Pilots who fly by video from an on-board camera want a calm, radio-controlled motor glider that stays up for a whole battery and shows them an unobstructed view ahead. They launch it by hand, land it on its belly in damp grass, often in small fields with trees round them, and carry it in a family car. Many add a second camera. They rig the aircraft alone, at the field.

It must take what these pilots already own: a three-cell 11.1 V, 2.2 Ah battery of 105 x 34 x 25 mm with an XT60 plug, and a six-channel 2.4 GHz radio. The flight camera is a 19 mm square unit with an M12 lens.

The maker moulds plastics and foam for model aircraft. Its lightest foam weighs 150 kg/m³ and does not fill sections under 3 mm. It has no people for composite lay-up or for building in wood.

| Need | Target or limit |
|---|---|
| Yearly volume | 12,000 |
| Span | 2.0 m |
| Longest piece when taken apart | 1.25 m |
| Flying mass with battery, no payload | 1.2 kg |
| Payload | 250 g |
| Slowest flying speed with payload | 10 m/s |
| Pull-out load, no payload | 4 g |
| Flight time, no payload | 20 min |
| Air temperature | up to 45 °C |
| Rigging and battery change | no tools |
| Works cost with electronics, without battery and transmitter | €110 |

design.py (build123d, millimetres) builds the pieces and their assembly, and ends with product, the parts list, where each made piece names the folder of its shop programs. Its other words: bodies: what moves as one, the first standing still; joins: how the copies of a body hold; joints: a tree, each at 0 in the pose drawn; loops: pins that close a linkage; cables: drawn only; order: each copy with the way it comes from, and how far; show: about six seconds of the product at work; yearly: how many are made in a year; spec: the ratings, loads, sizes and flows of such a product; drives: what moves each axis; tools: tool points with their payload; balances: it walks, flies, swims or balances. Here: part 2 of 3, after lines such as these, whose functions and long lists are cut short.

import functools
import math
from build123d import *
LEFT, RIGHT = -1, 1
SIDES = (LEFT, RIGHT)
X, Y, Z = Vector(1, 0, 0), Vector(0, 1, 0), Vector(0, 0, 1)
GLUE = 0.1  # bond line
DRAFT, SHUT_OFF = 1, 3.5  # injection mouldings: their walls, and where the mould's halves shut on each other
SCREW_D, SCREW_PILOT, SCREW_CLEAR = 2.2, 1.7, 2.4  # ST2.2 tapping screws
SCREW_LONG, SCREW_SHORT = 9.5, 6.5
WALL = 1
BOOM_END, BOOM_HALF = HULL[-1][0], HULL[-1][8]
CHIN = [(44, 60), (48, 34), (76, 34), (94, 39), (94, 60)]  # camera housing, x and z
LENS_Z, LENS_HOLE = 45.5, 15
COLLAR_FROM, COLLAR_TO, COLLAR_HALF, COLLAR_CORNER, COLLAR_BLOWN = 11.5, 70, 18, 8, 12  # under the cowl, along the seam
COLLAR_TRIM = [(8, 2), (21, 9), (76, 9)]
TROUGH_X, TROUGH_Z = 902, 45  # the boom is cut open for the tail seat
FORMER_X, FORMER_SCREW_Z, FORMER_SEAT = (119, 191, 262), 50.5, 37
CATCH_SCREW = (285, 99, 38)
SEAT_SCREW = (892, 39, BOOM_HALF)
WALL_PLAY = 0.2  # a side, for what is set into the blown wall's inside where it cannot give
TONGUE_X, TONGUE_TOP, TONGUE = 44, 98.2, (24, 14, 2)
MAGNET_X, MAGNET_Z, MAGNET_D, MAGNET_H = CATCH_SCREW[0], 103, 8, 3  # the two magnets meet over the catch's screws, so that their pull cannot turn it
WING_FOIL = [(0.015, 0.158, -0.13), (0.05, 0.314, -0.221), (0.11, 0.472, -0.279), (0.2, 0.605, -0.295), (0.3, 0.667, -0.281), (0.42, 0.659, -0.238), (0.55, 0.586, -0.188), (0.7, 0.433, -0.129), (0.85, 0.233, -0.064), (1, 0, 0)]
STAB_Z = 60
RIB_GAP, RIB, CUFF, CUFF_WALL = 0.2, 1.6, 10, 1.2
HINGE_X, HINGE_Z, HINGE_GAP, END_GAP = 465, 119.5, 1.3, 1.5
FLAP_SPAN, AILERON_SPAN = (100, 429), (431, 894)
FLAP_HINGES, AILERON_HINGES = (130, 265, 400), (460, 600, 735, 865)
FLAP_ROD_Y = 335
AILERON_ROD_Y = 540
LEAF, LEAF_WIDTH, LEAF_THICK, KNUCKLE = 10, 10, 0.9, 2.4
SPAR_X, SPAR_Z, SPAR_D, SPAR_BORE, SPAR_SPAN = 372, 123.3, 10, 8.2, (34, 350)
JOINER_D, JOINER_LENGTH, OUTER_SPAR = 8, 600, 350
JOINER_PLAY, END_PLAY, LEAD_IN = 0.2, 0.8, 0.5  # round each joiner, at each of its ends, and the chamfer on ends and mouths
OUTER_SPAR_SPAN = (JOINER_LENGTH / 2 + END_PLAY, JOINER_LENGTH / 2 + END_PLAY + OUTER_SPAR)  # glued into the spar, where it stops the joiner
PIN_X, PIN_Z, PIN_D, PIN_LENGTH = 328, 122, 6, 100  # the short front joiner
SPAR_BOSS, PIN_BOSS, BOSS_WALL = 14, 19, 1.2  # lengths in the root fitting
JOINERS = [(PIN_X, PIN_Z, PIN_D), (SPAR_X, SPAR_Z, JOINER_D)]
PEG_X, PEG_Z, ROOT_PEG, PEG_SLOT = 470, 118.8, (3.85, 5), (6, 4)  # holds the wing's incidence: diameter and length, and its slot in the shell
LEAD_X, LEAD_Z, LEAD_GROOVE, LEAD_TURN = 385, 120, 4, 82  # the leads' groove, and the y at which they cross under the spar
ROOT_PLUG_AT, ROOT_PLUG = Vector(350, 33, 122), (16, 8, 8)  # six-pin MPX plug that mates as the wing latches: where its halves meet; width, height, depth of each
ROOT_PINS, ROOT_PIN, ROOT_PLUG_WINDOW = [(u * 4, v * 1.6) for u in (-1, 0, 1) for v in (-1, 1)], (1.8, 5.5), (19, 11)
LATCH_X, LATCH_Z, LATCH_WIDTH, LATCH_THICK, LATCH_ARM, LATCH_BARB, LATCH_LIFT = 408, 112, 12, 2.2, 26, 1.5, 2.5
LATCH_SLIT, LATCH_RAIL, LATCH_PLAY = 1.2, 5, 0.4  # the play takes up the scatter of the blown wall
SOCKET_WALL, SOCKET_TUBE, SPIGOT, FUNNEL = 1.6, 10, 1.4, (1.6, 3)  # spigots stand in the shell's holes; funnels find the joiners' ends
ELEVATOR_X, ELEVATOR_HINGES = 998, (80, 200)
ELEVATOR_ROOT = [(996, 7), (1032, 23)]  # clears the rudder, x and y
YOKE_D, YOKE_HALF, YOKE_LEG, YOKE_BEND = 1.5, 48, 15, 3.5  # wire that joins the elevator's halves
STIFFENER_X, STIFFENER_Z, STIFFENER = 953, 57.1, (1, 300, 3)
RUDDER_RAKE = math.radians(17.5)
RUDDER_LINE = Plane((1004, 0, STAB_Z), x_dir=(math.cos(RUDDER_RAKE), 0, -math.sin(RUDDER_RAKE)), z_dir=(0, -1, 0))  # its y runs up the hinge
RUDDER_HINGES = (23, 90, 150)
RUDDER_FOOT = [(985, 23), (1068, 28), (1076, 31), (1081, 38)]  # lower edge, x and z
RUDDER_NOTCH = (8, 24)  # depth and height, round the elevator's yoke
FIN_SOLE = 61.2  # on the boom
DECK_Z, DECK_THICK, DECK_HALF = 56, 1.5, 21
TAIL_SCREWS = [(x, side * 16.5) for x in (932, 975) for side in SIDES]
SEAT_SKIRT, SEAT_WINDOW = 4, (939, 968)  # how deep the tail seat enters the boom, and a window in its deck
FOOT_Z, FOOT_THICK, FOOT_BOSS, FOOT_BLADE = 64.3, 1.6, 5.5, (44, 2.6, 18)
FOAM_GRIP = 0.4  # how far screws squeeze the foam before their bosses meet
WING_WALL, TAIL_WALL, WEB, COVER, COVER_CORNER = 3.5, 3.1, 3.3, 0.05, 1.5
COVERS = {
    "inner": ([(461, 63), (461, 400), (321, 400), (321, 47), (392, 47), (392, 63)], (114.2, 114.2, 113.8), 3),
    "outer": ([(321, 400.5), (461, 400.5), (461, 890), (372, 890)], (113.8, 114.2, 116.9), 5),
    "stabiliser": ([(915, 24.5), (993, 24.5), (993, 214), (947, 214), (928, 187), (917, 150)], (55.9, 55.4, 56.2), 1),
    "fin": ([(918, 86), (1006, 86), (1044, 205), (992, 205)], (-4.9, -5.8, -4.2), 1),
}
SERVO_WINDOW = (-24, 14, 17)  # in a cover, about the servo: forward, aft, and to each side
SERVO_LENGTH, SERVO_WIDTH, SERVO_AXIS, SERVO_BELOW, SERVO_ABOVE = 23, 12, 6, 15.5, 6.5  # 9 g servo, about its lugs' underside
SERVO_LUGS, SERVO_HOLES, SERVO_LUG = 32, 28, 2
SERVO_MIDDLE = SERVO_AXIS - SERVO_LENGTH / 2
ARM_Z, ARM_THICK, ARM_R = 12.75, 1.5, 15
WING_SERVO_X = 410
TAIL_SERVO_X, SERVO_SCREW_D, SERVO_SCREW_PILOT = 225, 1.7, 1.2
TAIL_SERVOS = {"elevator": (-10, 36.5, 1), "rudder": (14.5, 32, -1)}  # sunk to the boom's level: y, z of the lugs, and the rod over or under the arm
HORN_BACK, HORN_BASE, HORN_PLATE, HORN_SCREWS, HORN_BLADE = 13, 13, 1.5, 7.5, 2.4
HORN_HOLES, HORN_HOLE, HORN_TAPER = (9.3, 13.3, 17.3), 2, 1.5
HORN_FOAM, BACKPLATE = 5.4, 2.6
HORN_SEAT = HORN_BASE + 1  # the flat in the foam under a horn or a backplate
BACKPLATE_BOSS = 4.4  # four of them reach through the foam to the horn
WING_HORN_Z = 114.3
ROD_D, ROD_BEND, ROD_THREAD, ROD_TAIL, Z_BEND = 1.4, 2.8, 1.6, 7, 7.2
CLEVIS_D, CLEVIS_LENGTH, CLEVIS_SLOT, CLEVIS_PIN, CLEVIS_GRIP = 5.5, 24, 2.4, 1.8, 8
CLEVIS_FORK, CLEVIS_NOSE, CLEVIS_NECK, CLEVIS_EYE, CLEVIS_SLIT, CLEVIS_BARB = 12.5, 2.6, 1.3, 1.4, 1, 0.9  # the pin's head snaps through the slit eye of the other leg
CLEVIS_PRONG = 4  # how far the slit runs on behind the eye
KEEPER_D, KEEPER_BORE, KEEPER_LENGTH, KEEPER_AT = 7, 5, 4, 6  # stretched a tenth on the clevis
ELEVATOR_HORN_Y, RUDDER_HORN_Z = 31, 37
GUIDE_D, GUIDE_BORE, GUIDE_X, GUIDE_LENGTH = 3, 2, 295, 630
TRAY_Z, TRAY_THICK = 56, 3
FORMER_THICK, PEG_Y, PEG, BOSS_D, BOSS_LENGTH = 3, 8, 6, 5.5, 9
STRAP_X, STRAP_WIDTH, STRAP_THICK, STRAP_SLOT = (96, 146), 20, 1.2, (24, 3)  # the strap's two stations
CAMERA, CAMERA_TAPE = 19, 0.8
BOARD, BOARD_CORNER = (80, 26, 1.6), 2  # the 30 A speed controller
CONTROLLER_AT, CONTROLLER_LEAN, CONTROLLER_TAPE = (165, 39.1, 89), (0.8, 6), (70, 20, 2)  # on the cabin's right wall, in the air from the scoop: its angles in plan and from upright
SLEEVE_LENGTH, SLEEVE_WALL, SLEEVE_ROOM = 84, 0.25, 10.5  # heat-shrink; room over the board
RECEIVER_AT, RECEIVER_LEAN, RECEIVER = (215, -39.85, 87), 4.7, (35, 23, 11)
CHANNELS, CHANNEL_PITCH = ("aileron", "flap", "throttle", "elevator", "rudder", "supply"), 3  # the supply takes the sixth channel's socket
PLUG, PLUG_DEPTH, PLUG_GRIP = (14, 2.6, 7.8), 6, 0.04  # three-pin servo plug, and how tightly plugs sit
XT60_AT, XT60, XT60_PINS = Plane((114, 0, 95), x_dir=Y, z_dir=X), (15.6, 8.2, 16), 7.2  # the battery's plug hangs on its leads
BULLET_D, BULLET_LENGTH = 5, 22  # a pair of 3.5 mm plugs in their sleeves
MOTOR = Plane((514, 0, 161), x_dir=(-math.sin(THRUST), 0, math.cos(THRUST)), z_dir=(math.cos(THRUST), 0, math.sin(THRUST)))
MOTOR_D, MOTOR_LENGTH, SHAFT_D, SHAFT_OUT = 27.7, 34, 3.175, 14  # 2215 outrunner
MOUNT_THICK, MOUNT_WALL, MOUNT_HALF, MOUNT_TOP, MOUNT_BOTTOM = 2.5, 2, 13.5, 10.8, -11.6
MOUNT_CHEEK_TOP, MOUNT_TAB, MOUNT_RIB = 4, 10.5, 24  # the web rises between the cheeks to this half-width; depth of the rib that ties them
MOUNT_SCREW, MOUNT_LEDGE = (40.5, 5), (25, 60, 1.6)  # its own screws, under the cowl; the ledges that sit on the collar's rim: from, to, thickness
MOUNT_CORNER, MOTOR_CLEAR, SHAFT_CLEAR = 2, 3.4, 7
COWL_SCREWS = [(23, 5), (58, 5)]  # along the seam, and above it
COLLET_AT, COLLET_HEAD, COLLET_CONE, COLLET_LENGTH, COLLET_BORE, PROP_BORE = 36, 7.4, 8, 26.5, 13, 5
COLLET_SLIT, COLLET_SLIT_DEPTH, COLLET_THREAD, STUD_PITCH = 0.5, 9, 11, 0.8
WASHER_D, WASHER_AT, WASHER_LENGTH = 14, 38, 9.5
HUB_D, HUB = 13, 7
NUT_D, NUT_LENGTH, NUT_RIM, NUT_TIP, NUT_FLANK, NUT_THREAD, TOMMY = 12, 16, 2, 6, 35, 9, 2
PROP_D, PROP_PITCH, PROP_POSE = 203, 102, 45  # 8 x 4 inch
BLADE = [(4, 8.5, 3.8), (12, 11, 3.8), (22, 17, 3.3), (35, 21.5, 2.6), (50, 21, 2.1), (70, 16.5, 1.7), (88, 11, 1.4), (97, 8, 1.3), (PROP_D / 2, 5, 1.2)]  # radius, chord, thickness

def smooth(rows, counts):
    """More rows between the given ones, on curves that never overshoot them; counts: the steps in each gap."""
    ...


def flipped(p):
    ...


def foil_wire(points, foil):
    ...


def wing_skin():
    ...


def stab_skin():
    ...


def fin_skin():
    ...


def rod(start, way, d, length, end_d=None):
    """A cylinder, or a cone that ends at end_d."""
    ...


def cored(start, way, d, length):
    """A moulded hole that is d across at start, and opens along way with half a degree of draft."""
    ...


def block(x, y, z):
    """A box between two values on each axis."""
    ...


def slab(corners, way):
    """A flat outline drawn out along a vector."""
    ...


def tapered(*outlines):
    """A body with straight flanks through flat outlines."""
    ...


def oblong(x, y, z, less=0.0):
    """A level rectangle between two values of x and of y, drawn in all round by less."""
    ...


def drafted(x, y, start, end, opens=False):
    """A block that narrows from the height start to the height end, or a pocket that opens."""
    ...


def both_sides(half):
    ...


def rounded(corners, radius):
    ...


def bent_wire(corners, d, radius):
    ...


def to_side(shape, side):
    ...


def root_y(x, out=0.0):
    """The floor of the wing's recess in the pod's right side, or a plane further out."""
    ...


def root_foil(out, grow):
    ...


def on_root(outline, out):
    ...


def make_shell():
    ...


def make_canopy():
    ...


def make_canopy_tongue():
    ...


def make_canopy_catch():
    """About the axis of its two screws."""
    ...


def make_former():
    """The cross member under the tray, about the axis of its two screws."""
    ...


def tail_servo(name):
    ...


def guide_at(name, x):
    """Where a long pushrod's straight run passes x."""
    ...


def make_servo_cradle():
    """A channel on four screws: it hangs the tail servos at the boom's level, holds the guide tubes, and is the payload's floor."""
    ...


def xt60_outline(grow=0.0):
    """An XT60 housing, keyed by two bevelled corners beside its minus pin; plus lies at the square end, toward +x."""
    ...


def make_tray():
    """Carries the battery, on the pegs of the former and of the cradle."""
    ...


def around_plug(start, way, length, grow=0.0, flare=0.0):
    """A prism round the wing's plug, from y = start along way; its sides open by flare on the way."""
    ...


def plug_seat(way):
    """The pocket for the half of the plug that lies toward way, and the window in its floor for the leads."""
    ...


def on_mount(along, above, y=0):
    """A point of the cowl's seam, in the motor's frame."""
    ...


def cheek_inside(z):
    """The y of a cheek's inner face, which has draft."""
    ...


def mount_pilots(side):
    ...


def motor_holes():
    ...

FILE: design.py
def make_motor_mount():
    """A channel in the motor's frame: the motor on its web, a rib between its cheeks, and on each cheek a ledge and three bosses."""
    (front, h), (back, _), rim = *COWL_SCREWS, COLLAR_TRIM[-1][1]
    under, reach, (first, last, thick) = -MOUNT_THICK, COLLAR_HALF - WALL - WALL_PLAY, MOUNT_LEDGE
    foot = [on_mount(*at) for at in ((front - 4, h + 4), (front - 4, h - 4), (back + 4, h - 4), (back + 4, h + 6))]
    outline = [(MOUNT_CHEEK_TOP, under), *((p.X, p.Z) for p in foot), (MOUNT_BOTTOM, under)]
    with BuildPart() as mount:
        with BuildSketch() as web:
            Polygon(*both_sides([(MOUNT_BOTTOM, -MOUNT_HALF), (MOUNT_CHEEK_TOP, -MOUNT_HALF), (MOUNT_TOP, -MOUNT_TAB)]), align=None)
            fillet(web.vertices().group_by(Axis.X)[-1], MOUNT_CORNER)
            Circle(SHAFT_CLEAR / 2, mode=Mode.SUBTRACT)  # clears the shaft's circlip
            with Locations(*motor_holes()):
                Circle(MOTOR_CLEAR / 2, mode=Mode.SUBTRACT)
        extrude(amount=under)
        for side in SIDES:
            add(tapered([(x, side * cheek_inside(z), z) for x, z in outline], [(x, side * MOUNT_HALF, z) for x, z in outline]))
            add([rod(on_mount(*at, side * (MOUNT_HALF - 0.5)), Y * side, BOSS_D, reach - MOUNT_HALF + 0.5, BOSS_D - 0.2) for at in (*COWL_SCREWS, MOUNT_SCREW)])
            add(tapered(*([on_mount(u, v, side * y) for u, v in ((first + less, rim), (last - less, rim), (last - less, rim + thick - less), (first + less, rim + thick - less))] for y, less in ((MOUNT_HALF - 0.5, 0), (COLLAR_HALF - 0.2, 0.2)))))
            add(mount_pilots(side), mode=Mode.SUBTRACT)
        add(drafted((MOUNT_BOTTOM, MOUNT_BOTTOM + MOUNT_WALL), (0.5 - MOUNT_HALF, MOUNT_HALF - 0.5), under, -MOUNT_RIB))
    return mount.part


def make_motor_stator():
    with BuildPart() as stator:
        add(rod((0, 0, 0), Z, MOTOR_D - 2, 4.5, MOTOR_D))
        add(rod((0, 0, 0), Z, 10, 24))
        with BuildSketch(Plane.XY.offset(8)):
            Circle(11)
            Circle(10.2, mode=Mode.SUBTRACT)
            with PolarLocations(10.6, 12, start_angle=15):
                Rectangle(2, 1.4, mode=Mode.SUBTRACT)
            with PolarLocations(7.5, 12):
                Rectangle(5.8, 1.8)
        extrude(amount=15)
        with BuildSketch(Plane.XY.offset(6.5)):
            with PolarLocations(8.2, 12):
                Rectangle(3.4, 3.1)
        extrude(amount=18)
        add([rod((0, 0, 0), Z, SHAFT_D + 0.05, 24), rod((0, 0, 0), Z, 7, 1.5), rod((0, 0, 5.1), Z, 6.5, 15.3)], mode=Mode.SUBTRACT)
        add([rod((x, y, 0), Z, 3, 4.5) for x, y in motor_holes()], mode=Mode.SUBTRACT)
    return stator.part


def make_motor_rotor():
    """Steel bell with fourteen magnets, vented cap, shaft and circlip."""
    r = MOTOR_D / 2
    with BuildPart() as rotor:
        with BuildSketch(Plane.XZ):
            Polygon((r, 5.2), (r, 29), (r - 3.5, MOTOR_LENGTH - 1.5), (4, MOTOR_LENGTH - 1.5), (4, MOTOR_LENGTH), (0, MOTOR_LENGTH), (0, 24.1), (3, 24.1), (4, 30.5), (r - 4.2, 30.5), (r - 1, 27), (r - 1, 5.2), align=None)
        revolve(axis=Axis.Z)
        with BuildSketch(Plane.XY.offset(8)):
            with PolarLocations(12.1, 14):
                Rectangle(1.7, 4)
        extrude(amount=15)
        with BuildSketch(Plane.XY.offset(28)):
            with PolarLocations(7.3, 5):
                Circle(2)
        extrude(amount=6, mode=Mode.SUBTRACT)
        add([rod((0, 0, 0.1), Z, SHAFT_D, MOTOR_LENGTH + SHAFT_OUT - 0.1), rod((0, 0, 0.8), Z, 6, 0.6)])
    return rotor.part


def collet_d(z):
    return COLLET_HEAD - (COLLET_HEAD - PROP_BORE) * z / COLLET_CONE


def make_collet():
    """A slit cone on the motor's shaft. Its M5 stud is left-handed, so that the propeller's drag tightens the nut."""
    r = PROP_BORE / 2
    with BuildPart() as collet:
        with BuildSketch(Plane.XZ):
            Polygon((1.9, 0), (COLLET_HEAD / 2, 0), (r, COLLET_CONE), (r, COLLET_LENGTH - 0.6), (r - 0.6, COLLET_LENGTH), (0, COLLET_LENGTH), (0, COLLET_BORE + 0.9), (1.5, COLLET_BORE), (1.5, COLLET_BORE - 0.5), (SHAFT_D / 2, COLLET_BORE - 0.5), (SHAFT_D / 2, 0.3), align=None)
        revolve(axis=Axis.Z)
        Box(10, COLLET_SLIT, 2 * COLLET_SLIT_DEPTH, mode=Mode.SUBTRACT)
    return collet.part


def washer_outline():
    """Radius and height, from the cone's mouth round to its throat."""
    mouth, r = WASHER_AT - COLLET_AT, PROP_BORE / 2 + 0.05
    cone = COLLET_CONE * (COLLET_HEAD - 2 * r) / (COLLET_HEAD - PROP_BORE) - mouth
    return [(collet_d(mouth) / 2, 0), (4.7, 0), (5, 0.3), (5, WASHER_LENGTH - 4.5), (WASHER_D / 2, WASHER_LENGTH - 2.5), (WASHER_D / 2, WASHER_LENGTH), (r, WASHER_LENGTH), (r, cone)]


def make_drive_washer():
    """Its conical bore closes the collet as the nut is drawn up."""
    with BuildPart() as washer:
        with BuildSketch(Plane.XZ):
            Polygon(*washer_outline(), align=None)
        revolve(axis=Axis.Z)
    return washer.part


def make_spinner_nut():
    with BuildPart() as nut:
        with BuildSketch(Plane.XZ):
            with BuildLine():
                Polyline((NUT_TIP / 2, NUT_LENGTH), (0, NUT_LENGTH), (0, NUT_THREAD + 3.3), (2.1, NUT_THREAD + 2), (2.1, NUT_THREAD), (PROP_BORE / 2, NUT_THREAD), (PROP_BORE / 2, 0), (NUT_D / 2, 0), (NUT_D / 2, NUT_RIM))
                RadiusArc((NUT_D / 2, NUT_RIM), (NUT_TIP / 2, NUT_LENGTH), -NUT_FLANK)
            make_face()
        revolve(axis=Axis.Z)
        add(rod((-NUT_D / 2, 0, NUT_THREAD + 2), X, TOMMY, NUT_D), mode=Mode.SUBTRACT)  # for a tommy bar
    return nut.part


def blade_chord(radius, chord):
    """Leading and trailing edge at a radius. The blade lies along x and pushes air toward +z."""
    pitch = min(math.atan(PROP_PITCH / (2 * math.pi * radius)), math.radians(36))
    along, middle = Vector(0, math.cos(pitch), math.sin(pitch)) * chord, X * radius
    return middle - along * 0.45, middle + along * 0.55


def blade_sections():
    sections = []
    for radius, chord, thick in smooth(BLADE, lambda step: 2):
        nose, tail = blade_chord(radius, chord)
        skin = lambda f, share, up: nose + (tail - nose) * f - Z * (share * (thick - 0.7) + up * 0.45 * f**0.3)
        sections.append(foil_wire([*(skin(f, upper, 1) for f, upper, _ in WING_FOIL[::-1]), nose, *(skin(f, lower, -1) for f, _, lower in WING_FOIL)], WING_FOIL))
    return sections


def make_propeller():
    blade = Solid.make_loft(blade_sections())
    with BuildPart() as propeller:
        with BuildSketch():
            Circle(HUB_D / 2)
        extrude(amount=HUB / 2, both=True, taper=DRAFT)
        add([blade, blade.rotate(Axis.Z, 180)])
        Cylinder(PROP_BORE / 2 + 0.05, HUB, mode=Mode.SUBTRACT)
    return propeller.part


# ================================================================ linkages
def wing_hinge(y):
    """A hinge's frame: x aft, y along the hinge."""
    return Plane((HINGE_X, y, HINGE_Z), x_dir=X, z_dir=Z)


def elevator_hinge(y):
    return Plane((ELEVATOR_X, y, STAB_Z), x_dir=X, z_dir=Z)


def rudder_hinge(along):
    return Plane(RUDDER_LINE.from_local_coords((0, along, 0)), x_dir=RUDDER_LINE.x_dir, z_dir=RUDDER_LINE.z_dir)


def wing_linkage(y, out):
    """A servo on its side under the wing, its shaft toward out, and the rod at y."""
    servo = Plane((WING_SERVO_X, y - out * (Z_BEND / 2 + ARM_Z), HINGE_Z), x_dir=X, z_dir=Y * out)
    horn = Plane((HINGE_X + HORN_BACK, y, WING_HORN_Z), x_dir=X, z_dir=-Z)
    eye, pin = Vector(WING_SERVO_X, y - out * Z_BEND / 2, HINGE_Z - ARM_R), horn.from_local_coords((-HORN_BACK, 0, HORN_HOLES[1]))
    along = (pin - Vector(eye.X, y, eye.Z)).normalized()
    return dict(servo=servo, arm=Plane(servo.origin, x_dir=-Z, z_dir=servo.z_dir), horn=horn, eye=eye, pin=pin, rod=Plane(eye, x_dir=along, z_dir=servo.z_dir), clevis=Plane(pin, x_dir=along, z_dir=along.cross(Y)))


def tail_linkage(name, horn):
    """A servo upright in the cradle with its arm to the left, and a straight rod from there to the horn on the right."""
    servo, step = tail_servo(name), Z * TAIL_SERVOS[name][2] * Z_BEND / 2
    eye, pin = servo.from_local_coords((0, -ARM_R, ARM_Z)), horn.from_local_coords((-HORN_BACK, 0, HORN_HOLES[2]))
    along = (pin - eye - step).normalized()
    corners = [eye - step - along * ROD_TAIL, eye - step, eye + step, pin - along * (CLEVIS_LENGTH - CLEVIS_GRIP)]
    return dict(servo=servo, arm=Plane(servo.origin, x_dir=-Y, z_dir=Z), horn=horn, eye=eye, pin=pin, corners=corners, clevis=Plane(pin, x_dir=along, z_dir=along.cross(horn.y_dir)))


# Both flap servos face the same way, so that one Y-lead lowers both flaps; the aileron servos are opposed.
LINKAGES = {
    "left flap": wing_linkage(-FLAP_ROD_Y, LEFT),
    "right flap": wing_linkage(FLAP_ROD_Y, LEFT),
    "left aileron": wing_linkage(-AILERON_ROD_Y, LEFT),
    "right aileron": wing_linkage(AILERON_ROD_Y, RIGHT),
    "elevator": tail_linkage("elevator", Plane((ELEVATOR_X + HORN_BACK, ELEVATOR_HORN_Y, STAB_Z - HORN_FOAM / 2), x_dir=X, z_dir=-Z)),
    "rudder": tail_linkage("rudder", Plane((RUDDER_LINE.origin.X + (RUDDER_HORN_Z - STAB_Z) * math.tan(RUDDER_RAKE) + HORN_BACK, HORN_FOAM / 2, RUDDER_HORN_Z), x_dir=X, z_dir=Y)),
}
WING_LINKAGES = list(LINKAGES)[:4]
HORN_GRID = [(u * HORN_SCREWS / 2, v * HORN_SCREWS / 2) for u in (-1, 1) for v in (-1, 1)]


def make_servo_case():
    with BuildPart() as case:
        with Locations((SERVO_MIDDLE, 0, 0)):
            with Locations((0, 0, -SERVO_BELOW)):
                Box(SERVO_LENGTH, SERVO_WIDTH, SERVO_BELOW + SERVO_ABOVE, align=(Align.CENTER, Align.CENTER, Align.MIN))
            Box(SERVO_LUGS, SERVO_WIDTH, SERVO_LUG, align=(Align.CENTER, Align.CENTER, Align.MIN))
        add([rod((0, 0, SERVO_ABOVE), Z, SERVO_WIDTH - 0.4, 3.5), rod((-6.5, 0, SERVO_ABOVE), Z, 5.5, 3.5)])  # over the gears
        add([rod((0, 0, 5), Z, 4.9, 6), *(rod((SERVO_MIDDLE + end * SERVO_HOLES / 2, 0, 0), Z, 2, SERVO_LUG) for end in (-1, 1))], mode=Mode.SUBTRACT)
    return case.part


def make_servo_arm():
    """The splined output with its arm and screw; the arm's holes are opened to suit the rod."""
    with BuildPart() as arm:
        add([rod((0, 0, 5.1), Z, 4.8, 6), rod((0, 0, 10.1), Z, 7, ARM_Z + ARM_THICK / 2 - 10.1), rod((0, 0, ARM_Z), Z, 4, 2)])
        with BuildSketch(Plane.XY.offset(ARM_Z)):
            Polygon((0, -3), (ARM_R, -2), (ARM_R, 2), (0, 3), align=None)
            with Locations((ARM_R, 0)):
                Circle(2)
            with Locations(*((ARM_R - 3 * k, 0) for k in range(3))):
                Circle(ROD_D / 2 + 0.05, mode=Mode.SUBTRACT)
        extrude(amount=ARM_THICK / 2, both=True)
    return arm.part


def horn_eyes():
    return [rod((-HORN_BACK, -HORN_BLADE, z), Y, HORN_HOLE, 40) for z in HORN_HOLES]


def horn_blade():
    """Its outline in x and z; the last three corners are the overhang's underside."""
    top, front = HORN_HOLES[-1] + 2.4, -HORN_BACK - 2.4
    return [(HORN_BASE / 2 - 0.5, HORN_PLATE), (-HORN_BACK + 2, top), (front + 1.2, top), (front + 0.2, top - 1.5), (front, HORN_HOLES[0] - 2), (-HORN_BASE / 2 - 2, 3.5), (-HORN_BASE / 2, HORN_PLATE)]


def make_horn():
    """Stands on z = 0; its holes lie over the hinge line."""
    with BuildPart() as horn:
        with BuildSketch():
            RectangleRounded(HORN_BASE, HORN_BASE, 1.5)
            with Locations(*HORN_GRID):
                Circle(SCREW_CLEAR / 2, mode=Mode.SUBTRACT)
        extrude(amount=HORN_PLATE)
        add(tapered(*([(x, side * (HORN_BLADE / 2 - (z - HORN_PLATE) * math.tan(math.radians(HORN_TAPER))), z) for x, z in horn_blade()] for side in SIDES)))
        add(horn_eyes(), mode=Mode.SUBTRACT)
    return horn.part


def backplate_pilots():
    return [cored((u, v, 0), Z, SCREW_PILOT - 0.1, BACKPLATE + HORN_FOAM) for u, v in HORN_GRID]


def make_backplate():
    with BuildPart() as plate:
        with BuildSketch():
            RectangleRounded(HORN_BASE, HORN_BASE, 1.5)
        extrude(amount=BACKPLATE)
        with BuildSketch(Plane.XY.offset(BACKPLATE)):
            with Locations(*HORN_GRID):
                Circle(BACKPLATE_BOSS / 2)
        extrude(amount=HORN_FOAM, taper=DRAFT)
        add(backplate_pilots(), mode=Mode.SUBTRACT)
    return plate.part


def clevis_bores():
    """The tapping hole for the rod, and its thread."""
    mouth = (-CLEVIS_LENGTH, 0, 0)
    return [rod(mouth, X, ROD_THREAD - 0.35, CLEVIS_GRIP + 2.5), rod(mouth, X, ROD_THREAD, CLEVIS_GRIP + 1)]


def clevis_eye(length):
    """The eye that takes the pin's neck, and the round-ended slit that parts the leg into two springy prongs."""
    slit = block((-CLEVIS_PRONG, CLEVIS_NOSE + 1), (0, length), (-CLEVIS_SLIT / 2, CLEVIS_SLIT / 2))
    return rod((0, 0, 0), Y, CLEVIS_EYE, length).fuse(slit, rod((-CLEVIS_PRONG, 0, 0), Y, CLEVIS_SLIT, length))


def clevis_fork():
    """The shank and its two legs."""
    half, outside = CLEVIS_SLOT / 2, CLEVIS_D / 2
    with BuildPart() as fork:
        with BuildSketch():
            Polygon((-CLEVIS_LENGTH, 0), (CLEVIS_NOSE, 0), (CLEVIS_NOSE, outside), (-CLEVIS_FORK - 0.5, outside), (-CLEVIS_FORK - 2.5, 2), (-CLEVIS_LENGTH, 2), align=None)
        revolve(axis=Axis.X)
        add(block((-CLEVIS_FORK, 3), (-half, half), (-3, 3)), mode=Mode.SUBTRACT)
    return fork.part


def clevis_pin():
    """Its bearing for the horn, its neck, and its barbed head."""
    half, head = CLEVIS_SLOT / 2, CLEVIS_D / 2 + 0.05
    with BuildPart() as pin:
        with BuildSketch():
            Polygon((0, -half - 0.2), (CLEVIS_PIN / 2, -half - 0.2), (CLEVIS_PIN / 2, half - 0.1), (CLEVIS_NECK / 2, half - 0.1), (CLEVIS_NECK / 2, head), (CLEVIS_PIN / 2, head), (CLEVIS_NECK / 2 - 0.15, head + CLEVIS_BARB), (0, head + CLEVIS_BARB), align=None)
        revolve(axis=Axis.Y)
    return pin.part


def make_clevis():
    """About its pin, which lies along y: it grows from one leg, crosses the fork, and is snapped through the other."""
    fork, pin = clevis_fork(), clevis_pin()
    with BuildPart() as clevis:
        add(fork)
        add([clevis_eye(CLEVIS_D), *clevis_bores()], mode=Mode.SUBTRACT)
        add(pin)
    return clevis.part


def make_tube(d, bore, length, lead_in=0.0):
    with BuildPart() as tube:
        with BuildSketch():
            Circle(d / 2)
            Circle(bore / 2, mode=Mode.SUBTRACT)
        extrude(amount=length)
        if lead_in:
            chamfer(tube.edges().filter_by(GeomType.CIRCLE).group_by(SortBy.RADIUS)[-1], lead_in)
    return tube.part


def make_keeper():
    return make_tube(KEEPER_D, KEEPER_BORE, KEEPER_LENGTH)


def wing_rod_corners():
    link = LINKAGES["left flap"]
    reach = link["rod"].to_local_coords(link["pin"]).X - CLEVIS_LENGTH + CLEVIS_GRIP
    return [Vector(x, 0, end * Z_BEND / 2) for x, end in ((-ROD_TAIL, -1), (0, -1), (0, 1), (reach, 1))]


def make_pushrod(corners):
    """A Z-bend at the servo, and a rolled M1.6 thread for the clevis."""
    with BuildPart() as pushrod:
        add(bent_wire(corners, ROD_D, ROD_BEND))
        add(rod(corners[-1], corners[-2] - corners[-1], ROD_THREAD, CLEVIS_GRIP + 4))
    return pushrod.part


def make_wing_pushrod():
    return make_pushrod(wing_rod_corners())


def make_elevator_pushrod():
    return make_pushrod(LINKAGES["elevator"]["corners"])


def make_rudder_pushrod():
    return make_pushrod(LINKAGES["rudder"]["corners"])


def make_hinge_leaf(moving):
    """A pinned nylon hinge about y: the fixed leaf holds the pin, the moving one the middle knuckle."""
    way, middle = (1 if moving else -1), LEAF_WIDTH / 5
    with BuildPart() as leaf:
        add(block((way * (KNUCKLE / 2 + 0.05), way * LEAF), (-LEAF_WIDTH / 2, LEAF_WIDTH / 2), (-LEAF_THICK / 2, LEAF_THICK / 2)))
        for y0, y1 in [(-middle, middle)] if moving else [(-LEAF_WIDTH / 2, -middle - 0.1), (middle + 0.1, LEAF_WIDTH / 2)]:
            add([rod((0, y0, 0), Y, KNUCKLE, y1 - y0), block((0, way * 2), (y0, y1), (-LEAF_THICK / 2, LEAF_THICK / 2))])
        add(rod((0, -LEAF_WIDTH / 2, 0), Y, 1 + 0.06 * moving, LEAF_WIDTH), mode=Mode.SUBTRACT if moving else Mode.ADD)
    return leaf.part


# ================================================================ wing and tail
def behind_hinge(frame, span):
    """What a fixed surface gives up to its control surface."""
    return slab([(-HINGE_GAP, span[0], 0), (-HINGE_GAP - 1, span[0], 30), (120, span[0], 30), (120, span[0], -30), (-HINGE_GAP - 1, span[0], -30)], Y * (span[1] - span[0])).moved(frame.location)


def control_surface(frame, span, upper=6, lower=6):
    """The room of a control surface, with its nose bevelled above and below by these angles."""
    bevel = lambda angle: HINGE_GAP + 20 * math.tan(math.radians(angle))
    outline = [(HINGE_GAP, 1), (bevel(upper), 21), (120, 21), (120, -21), (bevel(lower), -21), (HINGE_GAP, -1)]
    return slab([(x, span[0], z) for x, z in outline], Y * (span[1] - span[0])).moved(frame.location)


def leaf_slot(frame, way, out=2):
    """The slot for a hinge's leaf, forward (-1) or aft (1); it runs on by out on the other side of the hinge."""
    half, tip, thick = LEAF_WIDTH / 2 + GLUE, way * (LEAF + GLUE), LEAF_THICK + GLUE
    flare = -frame.x_dir.Z / frame.x_dir.X  # on a raked hinge one side runs level, so that a slide can leave
    corners = [(-way * out, way * (half - out * flare)), (0, way * half), (tip, way * half), (tip, -way * half), (-way * out, -way * (half + (abs(tip) + out) * flare))]
    return slab([(x, y, -thick / 2) for x, y in corners], Z * thick).moved(frame.location)


def horn_seats(name):
    """Flat seats for a horn and its backplate, and the holes for the four bosses."""
    half = HORN_SEAT / 2
    cuts = [block((-half, half), (-half, half), z) for z in ((FOAM_GRIP / 2, 20), (-HORN_FOAM - FOAM_GRIP / 2, -20))]
    cuts += [rod((u, v, 1), -Z, BACKPLATE_BOSS + GLUE, HORN_FOAM + 2) for u, v in HORN_GRID]
    return [cut.moved(LINKAGES[name]["horn"].location) for cut in cuts]


def horn_pad(name):
    """Raises a horn's seat out of the wing's underside, so that the screws squeeze the foam."""
    half = HORN_SEAT / 2
    return block((-half, half), (-half, half), (FOAM_GRIP / 2, -HORN_FOAM / 2)).moved(LINKAGES[name]["horn"].location)


def side_name(side):
    return "left" if side == LEFT else "right"


def cover_seat(name):
    """The plane of a cover's outer face, whose z points into the foam; the cover's corners on it; and the way that the mould's core goes in."""
    outline, heights, _ = COVERS[name]
    frame = Plane.XZ if name == "fin" else Plane.XY
    a, b, c = (frame.from_local_coords((*p, h)) for p, h in zip(outline, heights))
    plane = Plane(a, x_dir=b - a, z_dir=(b - a).cross(c - a))
    return plane, [plane.intersect(Axis(frame.from_local_coords(p), frame.z_dir)) for p in outline], frame.z_dir


def bays(name, skin, wall, lands):
    """The recess for a cover, and the rooms behind it between the ribs and the lands that stay."""
    (_, corners, inward), (outline, _, ribs) = cover_seat(name), COVERS[name]
    edge = rounded(corners, COVER_CORNER).outer_wire()
    recess = Solid.extrude(Face(edge.offset_2d(0.2)).moved(Location(inward * (COVER + GLUE))), inward * -15)
    room = Solid.extrude(Face(Wire.make_polygon(corners).offset_2d(-WEB)).moved(Location(inward * -5)), inward * 40) & skin.moved(Location(inward * -wall))
    first, last = outline[0][1], outline[2][1]
    spans = [(at - WEB / 2, at + WEB / 2) for at in (first + (last - first) * k / (ribs + 1) for k in range(1, ribs + 1))]
    webs = [block((0, 1200), *(((-30, 30), span) if name == "fin" else (span, (0, 200)))) for span in spans]
    return [recess, *room.cut(*webs, *lands).solids()]


def hinge_land(frame):
    """Foam that stays round a hinge's leaf."""
    return block((-LEAF - WEB, 0), (-LEAF_WIDTH / 2 - WEB, LEAF_WIDTH / 2 + WEB), (-30, 30)).moved(frame.location)


def servo_window(side, kind):
    """Its x and y, as on the right wing."""
    (ahead, aft, half), at = SERVO_WINDOW, LINKAGES[f"{side_name(side)} {kind}"]["servo"].origin
    return (at.X + ahead, at.X + aft), (abs(at.Y) - half, abs(at.Y) + half)


@functools.cache
def wing_bays(side):
    lands = [*(hinge_land(wing_hinge(y)) for y in FLAP_HINGES + AILERON_HINGES), block((0, HINGE_X), (0, COVERS["inner"][0][0][1] + WEB + 0.5), (0, 200))]
    lands += [block((SPAR_X - d / 2 - WEB, SPAR_X + d / 2 + WEB), (0, end + WEB + 0.5), (SPAR_Z - 1, 200)) for d, end in ((SPAR_D, SPAR_SPAN[1]), (JOINER_D, OUTER_SPAR_SPAN[1]))]
    lands += [block((SPAR_X, x1 + WEB), (y0 - WEB, y1 + WEB), (0, 200)) for (_, x1), (y0, y1) in (servo_window(side, kind) for kind in ("flap", "aileron"))]
    return [to_side(room, side) for name in ("inner", "outer") for room in bays(name, wing_skin(), WING_WALL, lands)]


def make_cover(name, side=RIGHT):
    """Flat, as it lies on the right side; the wing's covers have a window through which the servo goes in and out."""
    plane, corners, _ = cover_seat(name)
    flat = lambda p: tuple(plane.to_local_coords(p))[:2]
    with BuildPart() as cover:
        with BuildSketch() as sheet:
            Polygon(*map(flat, corners), align=None)
            if name in ("inner", "outer"):
                (x0, x1), (y0, y1) = servo_window(side, "flap" if name == "inner" else "aileron")
                with Locations(flat(Vector((x0 + x1) / 2, (y0 + y1) / 2, plane.origin.Z))):
                    Rectangle(x1 - x0, y1 - y0, mode=Mode.SUBTRACT)
            fillet(sheet.vertices(), COVER_CORNER)
        extrude(amount=COVER)
    return cover.part


def make_inner_cover(side):
    return make_cover("inner", side)


def make_outer_cover():
    return make_cover("outer")


def make_stabiliser_cover():
    return make_cover("stabiliser")


def make_fin_cover():
    return make_cover("fin")


def spar_channel(half, end):
    return block((SPAR_X - half, SPAR_X + half), (0, end), (60, SPAR_Z)).fuse(rod((SPAR_X, 0, SPAR_Z), Y, 2 * half, end))


def latch_frame():
    """Half-width and outer end of the frame round the latch."""
    return LATCH_WIDTH / 2 + LATCH_SLIT + LATCH_RAIL, root_y(LATCH_X, LATCH_ARM + 5)


def wing_pockets(side):
    """All that is sunk into the underside: spar channel, way for the leads, room for the root fitting and its plug, and two servos."""
    half, end = latch_frame()
    top, (x, y, z), (width, height, depth) = HINGE_Z + SERVO_WIDTH / 2 + GLUE, ROOT_PLUG_AT, ROOT_PLUG
    collar = BOSS_WALL + 0.5
    cuts = [
        spar_channel(JOINER_D / 2 + GLUE, OUTER_SPAR_SPAN[1] + 0.5),
        spar_channel(SPAR_D / 2 + GLUE, SPAR_SPAN[1] + 0.5),
        spar_channel(SPAR_D / 2 + BOSS_WALL + 0.4, root_y(SPAR_X, SPAR_BOSS + 0.5)),
        block((LEAD_X - LEAD_GROOVE / 2, LEAD_X + LEAD_GROOVE / 2), (LEAD_TURN, AILERON_ROD_Y - 12), (60, LEAD_Z + 4)),
        block((x - width / 2 - collar, x + width / 2 + collar), (0, y + depth + collar), (60, z + height / 2 + collar)),
        block((x - width / 2, x + width / 2), (0, LEAD_TURN), (60, z + height / 2)),
        block((LATCH_X - half - GLUE, LATCH_X + half + GLUE), (0, end + GLUE), (60, LATCH_Z + LATCH_THICK)),
        block((LATCH_X - LATCH_WIDTH / 2 - 1, LATCH_X + LATCH_WIDTH / 2 + 1), (0, end - 6), (60, LATCH_Z + LATCH_THICK + LATCH_LIFT)),
    ]
    cuts = [to_side(cut, side) for cut in cuts]
    for kind in ("flap", "aileron"):
        servo = LINKAGES[f"{side_name(side)} {kind}"]["servo"]
        x, y, out = servo.origin.X + SERVO_MIDDLE, servo.origin.Y, servo.z_dir.Y
        for (x0, x1), (near, far) in (((x - SERVO_LENGTH / 2, x + SERVO_LENGTH / 2), (-SERVO_BELOW, SERVO_ABOVE)), ((LEAD_X, x + SERVO_LUGS / 2), (0, SERVO_LUG)), ((x - SERVO_LENGTH / 2, servo.origin.X + 13), (SERVO_ABOVE, ARM_Z + 3.5)), ((LEAD_X, x - SERVO_LENGTH / 2), (-SERVO_BELOW - 8, 0))):
            cuts.append(block((x0 - GLUE, x1 + GLUE), (y + out * (near - GLUE), y + out * (far + GLUE)), (60, top)))
    return cuts


def pin_pocket(side):
    """Takes the root fitting's boss for the front joiner."""
    return to_side(rod((PIN_X, root_y(PIN_X, PIN_BOSS + 0.3), PIN_Z), -Y, PIN_D + 2 * BOSS_WALL + 0.4, 120, PIN_D + 2 * BOSS_WALL + 3), side)


def make_wing(side):
    with BuildPart() as wing:
        add(wing_skin())
        add(slab(on_root([(280, 90), (520, 90), (520, 150), (280, 150)], RIB_GAP + RIB + GLUE), Y * -40), mode=Mode.SUBTRACT)
        add(behind_hinge(wing_hinge(0), (FLAP_SPAN[0] - END_GAP, AILERON_SPAN[1] + END_GAP)), mode=Mode.SUBTRACT)
        add([leaf_slot(wing_hinge(y), -1) for y in FLAP_HINGES + AILERON_HINGES], mode=Mode.SUBTRACT)
        if side == LEFT:
            mirror(about=Plane.XZ, mode=Mode.REPLACE)
        add(wing_bays(side), mode=Mode.SUBTRACT)
        add([*wing_pockets(side), pin_pocket(side)], mode=Mode.SUBTRACT)
    return wing.part


def make_wing_surface(side, kind, span, hinges, lower):
    with BuildPart() as part:
        add(wing_skin())
        add(control_surface(wing_hinge(0), span, lower=lower), mode=Mode.INTERSECT)
        add(horn_pad(f"right {kind}"))
        add([*(leaf_slot(wing_hinge(y), 1) for y in hinges), *horn_seats(f"right {kind}")], mode=Mode.SUBTRACT)
        if side == LEFT:
            mirror(about=Plane.XZ, mode=Mode.REPLACE)
    return part.part


def make_flap(side):
    return make_wing_surface(side, "flap", FLAP_SPAN, FLAP_HINGES, 24)


def make_aileron(side):
    return make_wing_surface(side, "aileron", AILERON_SPAN, AILERON_HINGES, 6)


def latch_catch():
    """The y at which the barb hooks behind the socket."""
    return root_y(LATCH_X + LATCH_WIDTH / 2, -WALL - SOCKET_WALL - LATCH_PLAY)


def joiner_bores():
    """What the root fitting opens to the pod: a blind bore for the front joiner, the main joiner's way into the spar, and the plug's pocket."""
    mouths = [rod((x, root_y(x, RIB_GAP - 0.5), z), Y, d + 2 * JOINER_PLAY + 2 * LEAD_IN + 1, LEAD_IN + 1, d) for x, z, d in JOINERS]
    return [cored((PIN_X, PIN_LENGTH / 2 + END_PLAY, PIN_Z), -Y, PIN_D + JOINER_PLAY, 30), rod((SPAR_X, SPAR_SPAN[0], SPAR_Z), -Y, SPAR_BORE + GLUE, 10), *mouths, *plug_seat(RIGHT)]


def make_root_fitting(side):
    """A rib with a cuff round the foam, bosses for both joiners and the plug, a peg near the trailing edge, and a latch that is pressed from below."""
    half, end = latch_frame()
    face, catch, top = root_y(LATCH_X, RIB_GAP), latch_catch(), LATCH_Z + LATCH_THICK
    slit = LATCH_WIDTH / 2 + LATCH_SLIT
    with BuildPart() as fitting:
        add(tapered(root_foil(RIB_GAP, CUFF_WALL + 0.3), root_foil(CUFF, CUFF_WALL + 0.1)))
        add(tapered(root_foil(RIB_GAP + RIB, 0.05), root_foil(CUFF + 1, 0.22)), mode=Mode.SUBTRACT)
        for x, z, d, length in ((PIN_X, PIN_Z, PIN_D, PIN_BOSS), (SPAR_X, SPAR_Z, SPAR_D, SPAR_BOSS)):
            add(rod((x, root_y(x, 1), z), Y, d + 2 * BOSS_WALL + 0.03 * length, length - 1, d + 2 * BOSS_WALL + 0.2))
        middle, (peg, long) = root_y(ROOT_PLUG_AT.X, 1), ROOT_PEG
        add(around_plug(middle, RIGHT, ROOT_PLUG_AT.Y + ROOT_PLUG[2] + BOSS_WALL - middle, BOSS_WALL + 0.3, -0.1))
        add([rod((PEG_X, root_y(PEG_X, 1), PEG_Z), -Y, peg + 0.03, long - 1, peg - 0.05), rod((PEG_X, root_y(PEG_X, 2 - long), PEG_Z), -Y, peg - 0.05, 2, peg / 2)])
        add([*joiner_bores(), cored((SPAR_X, SPAR_SPAN[0], SPAR_Z), Y, SPAR_D + 0.05, 20)], mode=Mode.SUBTRACT)
        # the latch's frame, the window for its arm, and the arm with its barb
        add(tapered(*([(LATCH_X + u * (half - less), y, z) for u, z in ((-1, LATCH_Z + less), (1, LATCH_Z + less), (1, top - less), (-1, top - less))] for y, less in ((face + 1, 0), (end, 0.3)))))
        add(block((LATCH_X - slit, LATCH_X + slit), (0, end - 5), (100, top + LATCH_LIFT)), mode=Mode.SUBTRACT)
        arm = [(end - 5, LATCH_Z), (end - 1, LATCH_Z + 0.3), (end - 1, top - 0.34), (face, top), (catch - 4, top - 0.4), (catch - 4, LATCH_Z + 0.6), (catch - 0.6, LATCH_Z - GLUE - LATCH_BARB), (catch, LATCH_Z - GLUE - LATCH_BARB), (catch, LATCH_Z)]
        add(slab([(LATCH_X - LATCH_WIDTH / 2, y, z) for y, z in arm], X * LATCH_WIDTH))
        if side == LEFT:
            mirror(about=Plane.XZ, mode=Mode.REPLACE)
    return fitting.part


def foot_outline(grow=0.0):
    (front, half), (back, _) = TAIL_SCREWS[1], TAIL_SCREWS[-1]
    return rounded(both_sides([(front - 5 - grow, half + 4.5 + grow), (back + 5 + grow, half + 4.5 + grow)])[::-1], 4 + grow)


def deck_outline(grow=0.0):
    return [(x, y) for x, y in both_sides([(TROUGH_X + 0.3 - grow, BOOM_HALF + grow), (TAIL_SCREWS[0][0] - 6, DECK_HALF + grow), (BOOM_END - 6, DECK_HALF + grow), (BOOM_END + grow, BOOM_HALF + grow)])]

def stab_pockets():
    """From below: the tail seat's deck and the stiffener. From above: the fin foot and its bosses."""
    thick, length, high = STIFFENER
    below = [slab([(x, y, DECK_Z) for x, y in deck_outline(0.3)], Z * -30), block((STIFFENER_X - thick / 2 - 0.05, STIFFENER_X + thick / 2 + 0.05), (-length / 2 - 0.5, length / 2 + 0.5), (30, STIFFENER_Z + high + GLUE))]
    above = [Solid.extrude(foot_outline(0.5).moved(Pos(0, 0, FOOT_Z + FOAM_GRIP)), Z * 30), *(rod((x, y, DECK_Z - 1), Z, FOOT_BOSS + 0.1, 12, FOOT_BOSS + 0.5) for x, y in TAIL_SCREWS)]
    return below, above


def stab_bays():
    thick, length, _ = STIFFENER
    lands = [*(hinge_land(elevator_hinge(y)) for y in ELEVATOR_HINGES), block((STIFFENER_X - thick / 2 - WEB, STIFFENER_X + thick / 2 + WEB), (0, length / 2 + WEB + 0.5), (0, 200))]
    return [to_side(room, side) for room in bays("stabiliser", stab_skin(), TAIL_WALL, lands) for side in SIDES]


def make_stabiliser():
    below, above = stab_pockets()
    with BuildPart() as stab:
        add(stab_skin())
        add(behind_hinge(elevator_hinge(0), (-300, 300)), mode=Mode.SUBTRACT)
        add(stab_bays(), mode=Mode.SUBTRACT)
        add([*below, *above, *(leaf_slot(elevator_hinge(side * y), -1) for y in ELEVATOR_HINGES for side in SIDES)], mode=Mode.SUBTRACT)
    return stab.part


def yoke_slot(out=2):
    return block((ELEVATOR_X - out, ELEVATOR_X + YOKE_LEG + 0.5), (YOKE_HALF - YOKE_BEND, YOKE_HALF + YOKE_D / 2 + 0.05), (STAB_Z - YOKE_D / 2 - 0.05, STAB_Z + YOKE_D / 2 + 0.05))


def make_elevator(side):
    with BuildPart() as elevator:
        add(stab_skin())
        add(control_surface(elevator_hinge(0), (0, 300)), mode=Mode.INTERSECT)
        (x0, y0), (x1, y1) = ELEVATOR_ROOT
        add(slab([(x0, -1, 40), (x1, -1, 40), (x1, y1, 40), (x0, y0, 40)], Z * 40), mode=Mode.SUBTRACT)
        add([yoke_slot(), *(leaf_slot(elevator_hinge(y), 1) for y in ELEVATOR_HINGES)], mode=Mode.SUBTRACT)
        if side == LEFT:
            mirror(about=Plane.XZ, mode=Mode.REPLACE)
        else:
            add(horn_seats("elevator"), mode=Mode.SUBTRACT)
    return elevator.part


YOKE = [Vector(x, side * YOKE_HALF, 0) for x, side in ((YOKE_LEG, LEFT), (0, LEFT), (0, RIGHT), (YOKE_LEG, RIGHT))]


def make_elevator_yoke():
    return bent_wire(YOKE, YOKE_D, YOKE_BEND)


def foot_blade(grow=0.0, down=0.0):
    length, thick, high = FOOT_BLADE
    x, z = (TAIL_SCREWS[0][0] + TAIL_SCREWS[-1][0]) / 2, FOOT_Z + FOOT_THICK
    ring = lambda h: [(x + u * (length / 2 + grow - 0.1 * h), v * (thick / 2 + grow - 0.025 * h), z + h) for u, v in ((-1, -1), (1, -1), (1, 1), (-1, 1))]
    return tapered(ring(-down), ring(high + grow))


def fin_bays():
    return bays("fin", fin_skin(), TAIL_WALL, [hinge_land(rudder_hinge(s)) for s in RUDDER_HINGES])


def make_fin():
    front = TAIL_SCREWS[0][0] - 5.2
    sole = [(860, 0), (860, FIN_SOLE), (TROUGH_X, FIN_SOLE), (TROUGH_X + 3, 63), (TROUGH_X + 10, 64.4), (front, 65.5), (front, FOOT_Z + FOOT_THICK + GLUE), (1110, FOOT_Z + FOOT_THICK + GLUE), (1110, 0)]
    with BuildPart() as fin:
        add(fin_skin())
        add(behind_hinge(RUDDER_LINE, (-80, 220)), mode=Mode.SUBTRACT)
        add(slab([(x, -20, z) for x, z in sole], Y * 40), mode=Mode.SUBTRACT)
        add(fin_bays(), mode=Mode.SUBTRACT)
        add([foot_blade(GLUE, 2), *(leaf_slot(rudder_hinge(s), -1) for s in RUDDER_HINGES)], mode=Mode.SUBTRACT)
    return fin.part


def make_rudder():
    depth, height = RUDDER_NOTCH
    with BuildPart() as rudder:
        add(fin_skin())
        add(control_surface(RUDDER_LINE, (-80, 220), 10, 10), mode=Mode.INTERSECT)
        add(slab([(x, -20, z) for x, z in (*RUDDER_FOOT, (1090, RUDDER_FOOT[-1][1]), (1090, 0), (RUDDER_FOOT[0][0], 0))], Y * 40), mode=Mode.SUBTRACT)
        with BuildSketch(RUDDER_LINE):
            with Locations((0, 2)):
                RectangleRounded(2 * depth, height, 5)
        extrude(amount=10, both=True, mode=Mode.SUBTRACT)
        add([*horn_seats("rudder"), *(leaf_slot(rudder_hinge(s), 1) for s in RUDDER_HINGES)], mode=Mode.SUBTRACT)
    return rudder.part


def foot_pilots():
    return [cored((x, y, FOOT_Z + 0.3), -Z, SCREW_PILOT - 0.1, 10) for x, y in TAIL_SCREWS]


def make_fin_foot():
    """Clamps the stabiliser on the tail seat, and carries the fin on its blade."""
    with BuildPart() as foot:
        add(Solid.extrude(foot_outline().moved(Pos(0, 0, FOOT_Z)), Z * FOOT_THICK))
        add([foot_blade(), *(rod((x, y, FOOT_Z), -Z, FOOT_BOSS + 0.1, FOOT_Z - DECK_Z, FOOT_BOSS - 0.2) for x, y in TAIL_SCREWS)])
        add(foot_pilots(), mode=Mode.SUBTRACT)
    return foot.part


def seat_pilots():
    x, z, _ = SEAT_SCREW
    return [cored((x, side * 2, z), Y * side, SCREW_PILOT - 0.1, 40) for side in SIDES]


def over_tongue():
    """The room over the tail seat's tongue, which steps down to its two screws."""
    x, z, _ = SEAT_SCREW
    return slab([(u, -60, h) for u, h in ((x - 60, z + 2.6), (x + 4, z + 2.6), (x + 5, TROUGH_Z + GLUE), (TROUGH_X + 0.45, TROUGH_Z + GLUE), (TROUGH_X + 1.1, DECK_Z + 1), (x - 60, DECK_Z + 1))], Y * 120)


def seat_window():
    half, (front, back), low, high = BOOM_HALF - 1.6, SEAT_WINDOW, TROUGH_Z + DECK_THICK, DECK_Z + 5
    lean = (high - low) * math.tan(math.radians(SHUT_OFF))
    return tapered(oblong(SEAT_WINDOW, (-half, half), low), oblong((front - lean, back + lean), (-half - 0.2, half + 0.2), high))


def make_tail_seat():
    """Closes the boom's open end, with a deck for the stabiliser and four screw wells."""
    under, front, inner, (x, z, _) = DECK_Z - DECK_THICK, TROUGH_X + 0.3, BOOM_HALF - WALL - WALL_PLAY, SEAT_SCREW
    ring = lambda x0, x1, half, h: oblong((x0, x1), (-half, half), h)
    skirt = TROUGH_Z - SEAT_SKIRT
    with BuildPart() as seat:
        add(slab([(u, v, under) for u, v in deck_outline()], Z * DECK_THICK))
        add(tapered(ring(front, BOOM_END, BOOM_HALF, under), ring(front + 0.15, BOOM_END - 0.15, BOOM_HALF - 0.15, TROUGH_Z + GLUE)))
        add(tapered(ring(x - 5, BOOM_END - 0.15, inner, TROUGH_Z + GLUE), ring(x - 4.8, BOOM_END - 0.3, inner - 0.15, z - 3.5)))
        add(tapered(ring(front + 2, BOOM_END - 1.5, inner - 1.45, under), ring(front + 1.2, BOOM_END - 1.2, inner - 1.15, z - 4)), mode=Mode.SUBTRACT)
        add(tapered(ring(x - 6, x + 3, 4.5, TROUGH_Z + 1), ring(x - 6, x + 3, 4.7, z - 4)), mode=Mode.SUBTRACT)
        add(tapered(ring(x + 3, front, inner - 1.3, TROUGH_Z + 1), ring(x + 2.8, front + 0.2, inner - 1.15, z - 4)), mode=Mode.SUBTRACT)
        add([over_tongue(), seat_window(), slab([(u, -20, h) for u, h in ((front, z - 4), (front + 12, skirt), (BOOM_END, skirt), (BOOM_END, z - 4))], Y * 40)], mode=Mode.SUBTRACT)
        add([rod((u, v, under), -Z, 8.2, under - TROUGH_Z - GLUE, 7.9) for u, v in TAIL_SCREWS])
        add([*(rod((u, v, under), -Z, 4.8, 12, 5.2) for u, v in TAIL_SCREWS), *(rod((u, v, under), Z, SCREW_CLEAR, DECK_THICK) for u, v in TAIL_SCREWS), *seat_pilots()], mode=Mode.SUBTRACT)
    return seat.part


# ================================================================ bought parts
def make_screw(d, length, head, high):
    """A pan head screw: the shank points to -z."""
    tip = 0.8 * d if d < 3 else 0.36
    with BuildPart() as screw:
        with BuildSketch(Plane.XZ):
            Polygon((0, -length), (0.2 if d < 3 else d / 2 - tip, -length), (d / 2, tip - length), (d / 2, 0), (head / 2, 0), (head / 2, 0.55 * high), (head / 3, high), (0, high), align=None)
        revolve(axis=Axis.Z)
        with Locations((0, 0, high)):
            for turn in (0, 90):
                Box(0.55 * head, 0.12 * head, high, rotation=(0, 0, turn), mode=Mode.SUBTRACT)
    return screw.part


def make_block(length, width, high, edge=0.0):
    """A plain unit that stands on z = 0."""
    with BuildPart() as unit:
        Box(length, width, high, align=(Align.CENTER, Align.CENTER, Align.MIN))
        if edge:
            fillet(unit.edges().filter_by(Axis.X), edge)
    return unit.part


def make_magnet():
    with BuildPart() as magnet:
        Cylinder(MAGNET_D / 2, MAGNET_H, align=(Align.CENTER, Align.CENTER, Align.MIN))
        chamfer(magnet.edges().filter_by(GeomType.CIRCLE), 0.15)
    return magnet.part


def make_strap(width, high):
    """Hook-and-loop tape, closed round a room of this width and height."""
    with BuildPart() as strap:
        with BuildSketch(Plane.YZ):
            RectangleRounded(width + 2 * STRAP_THICK, high + 2 * STRAP_THICK, STRAP_THICK)
            Rectangle(width, high, mode=Mode.SUBTRACT)
        extrude(amount=STRAP_WIDTH / 2, both=True)
    return strap.part


def make_sleeve():
    """Heat-shrink tube as it lies round the speed controller, tight on the board's edges."""
    _, width, thick = BOARD
    half, top = width / 2 - 0.02, thick + SLEEVE_ROOM
    with BuildPart() as sleeve:
        with BuildSketch(Plane.YZ):
            with Locations((0, top / 2)):
                RectangleRounded(2 * (half + SLEEVE_WALL), top + 2 * SLEEVE_WALL, SLEEVE_WALL + 0.1)
                Rectangle(2 * half, top, mode=Mode.SUBTRACT)
        extrude(amount=SLEEVE_LENGTH / 2, both=True)
    return sleeve.part


def make_root_plug(male):
    """Either half of a six-pin MPX plug, about the face on which they meet; the male half lies toward +y."""
    (width, height, depth), (d, long), way = ROOT_PLUG, ROOT_PIN, RIGHT if male else LEFT
    with BuildPart() as plug:
        add(block((-width / 2, width / 2), (way * GLUE, way * depth), (-height / 2, height / 2)))
        chamfer(plug.edges().filter_by(Axis.Y).group_by(Axis.Z)[-1], 1)  # its key
        add([rod((x, GLUE, z), -Y, d + PLUG_GRIP * male, long + (not male)) for x, z in ROOT_PINS], mode=Mode.ADD if male else Mode.SUBTRACT)
        add([rod((x, way * depth, z), Y * way, d, 3) for x, z in ROOT_PINS])  # solder cups
    return plug.part


def make_xt60(male):
    """Either half of the battery's plug, as mated: the male's shroud stands on z = 0."""
    high = XT60[2]
    with BuildPart() as plug:
        add(slab([(x, y, 0 if male else high) for x, y in xt60_outline()], Z * (high if male else high / 2)))
        add(slab([(x, y, high / 2) for x, y in xt60_outline(-0.9)], Z * high / 2), mode=Mode.SUBTRACT if male else Mode.ADD)
        add([rod((end * XT60_PINS / 2, 0, high / 2), Z, 3.5 + PLUG_GRIP * male, 7) for end in (-1, 1)], mode=Mode.ADD if male else Mode.SUBTRACT)
        add([rod((end * XT60_PINS / 2, 0, 0 if male else 1.5 * high), -Z if male else Z, 4.2, 4) for end in (-1, 1)])  # solder cups
    return plug.part


def channel(name):
    """Where a plug enters the receiver's end, in the receiver's frame."""
    return Vector(RECEIVER[0] / 2, (CHANNELS.index(name) - (len(CHANNELS) - 1) / 2) * CHANNEL_PITCH, RECEIVER[2] / 2)


def make_servo_plug(less=0.0):
    """Its nose lies at x = -PLUG_DEPTH; two bevelled edges key it."""
    length, thick, width = PLUG
    with BuildPart() as plug:
        with Locations((length / 2 - PLUG_DEPTH, 0, 0)):
            Box(length, thick - less, width - less)
        chamfer(plug.edges().filter_by(Axis.X).group_by(Axis.Y)[-1], 0.6)
    return plug.part


def make_receiver():
    with BuildPart() as receiver:
        add(make_block(*RECEIVER, 1))
        add(rod((-RECEIVER[0] / 2, 0, RECEIVER[2] / 2), -X, 1.5, 31))  # aerial
        add([make_servo_plug(PLUG_GRIP).moved(Pos(channel(name))) for name in CHANNELS], mode=Mode.SUBTRACT)
    return receiver.part


def make_bullet():
    with BuildPart() as bullet:
        Cylinder(BULLET_D / 2, BULLET_LENGTH)
        chamfer(bullet.edges().filter_by(GeomType.CIRCLE), 0.8)
    return bullet.part


def make_camera():
    """19 mm camera with an M12 lens, and its transmitter and aerial on the back; it looks toward -x."""
    with BuildPart() as camera:
        add(block((9, 18), (-CAMERA / 2, CAMERA / 2), (-CAMERA / 2, CAMERA / 2)))
        add([rod((0, 0, 0), X, 14, 4), rod((4, 0, 0), X, 12, 5), block((18, 25), (-CAMERA / 2, CAMERA / 2), (-6, CAMERA / 2)), rod((25, 0, 0), X, 3, 26)])
        add(rod((0, 0, 0), X, 10, 0.8, 8), mode=Mode.SUBTRACT)
    return camera.part


# ================================================================ where the copies stand
HINGES = {
    "left flap": [wing_hinge(-y) for y in FLAP_HINGES],
    "right flap": [wing_hinge(y) for y in FLAP_HINGES],
    "left aileron": [wing_hinge(-y) for y in AILERON_HINGES],
    "right aileron": [wing_hinge(y) for y in AILERON_HINGES],
    "elevator": [elevator_hinge(side * y) for side in SIDES for y in ELEVATOR_HINGES],
    "rudder": [rudder_hinge(s) for s in RUDDER_HINGES],
}
HINGE_FRAMES = [frame for frames in HINGES.values() for frame in frames]
CAMERA_AT = Vector(CHIN[1][0] - 0.5, 0, LENS_Z)
RECEIVER_SEAT = Plane(RECEIVER_AT, x_dir=X, z_dir=(0, math.cos(math.radians(RECEIVER_LEAN)), -math.sin(math.radians(RECEIVER_LEAN))))
CONTROLLER_SEAT = Plane(Location(CONTROLLER_AT) * Rot(0, 0, CONTROLLER_LEAN[0]) * Rot(90 + CONTROLLER_LEAN[1], 0, 0))
BOARD_SEAT = CONTROLLER_SEAT.offset(CONTROLLER_TAPE[2] + SLEEVE_WALL)
BULLETS = [Plane((243, 27, z), z_dir=X) for z in (74, 82, 90)]  # under the cabin's opening


def facing(at, way):
    """A copy's z along way."""
    return Plane(at, z_dir=way).location


def on_shaft(z, turn=0):
    return MOTOR.location * Pos(0, 0, z) * Rot(0, 0, turn)


def guide_place(name):
    return facing(guide_at(name, GUIDE_X), LINKAGES[name]["clevis"].x_dir)


def plug_place(side):
    """On the left both halves are turned round."""
    return Pos(ROOT_PLUG_AT.X, side * ROOT_PLUG_AT.Y, ROOT_PLUG_AT.Z) * Rot(0, 0, 90 - 90 * side)


def cover_place(name, side):
    """On the left the sheet is turned over."""
    plane = cover_seat(name)[0]
    return (plane if side == RIGHT else Plane(flipped(plane.offset(COVER).origin), x_dir=flipped(plane.x_dir), z_dir=-flipped(plane.z_dir))).location


if __name__ == "__main__":
    links = list(LINKAGES.values())
    magnet, spar, guide_tube = make_magnet(), make_tube(SPAR_D, SPAR_BORE, SPAR_SPAN[1] - SPAR_SPAN[0]), make_tube(GUIDE_D, GUIDE_BORE, GUIDE_LENGTH)
    outer_spar = make_tube(JOINER_D, JOINER_D - 2, OUTER_SPAR)
    servo_case, servo_arm, horn, backplate = make_servo_case(), make_servo_arm(), make_horn(), make_backplate()
    clevis, keeper, wing_pushrod = make_clevis(), make_keeper(), make_wing_pushrod()
    fixed_leaf, moving_leaf = make_hinge_leaf(False), make_hinge_leaf(True)
    long_screw, short_screw = (make_screw(SCREW_D, length, 4.2, 1.8) for length in (SCREW_LONG, SCREW_SHORT))
    servo_screw, motor_screw = make_screw(SERVO_SCREW_D, SCREW_LONG, 3.2, 1.4), make_screw(3, 6, 5.6, 2.4)
    servo_plug, wing_plug, pod_socket, bullet = make_servo_plug(), make_root_plug(True), make_root_plug(False), make_bullet()
    outer_cover, stabiliser_cover = make_outer_cover(), make_stabiliser_cover()
    here = Location()
    assembly = Compound(children=[
        here * make_shell(),  # Fuselage shell-1
        here * make_canopy(),  # Canopy-1
        Pos(TONGUE_X, 0, TONGUE_TOP - TONGUE[2]) * make_canopy_tongue(),  # Canopy tongue-1
        Pos(CATCH_SCREW[0], 0, CATCH_SCREW[1]) * make_canopy_catch(),  # Canopy catch-1
        *[Pos(MAGNET_X, 0, z) * magnet for z in (MAGNET_Z - MAGNET_H, MAGNET_Z)],  # Magnet
        Pos(FORMER_X[0], 0, FORMER_SCREW_Z) * make_former(),  # Former-1
        here * make_servo_cradle(),  # Servo cradle-1
        Pos(0, 0, TRAY_Z) * make_tray(),  # Tray-1
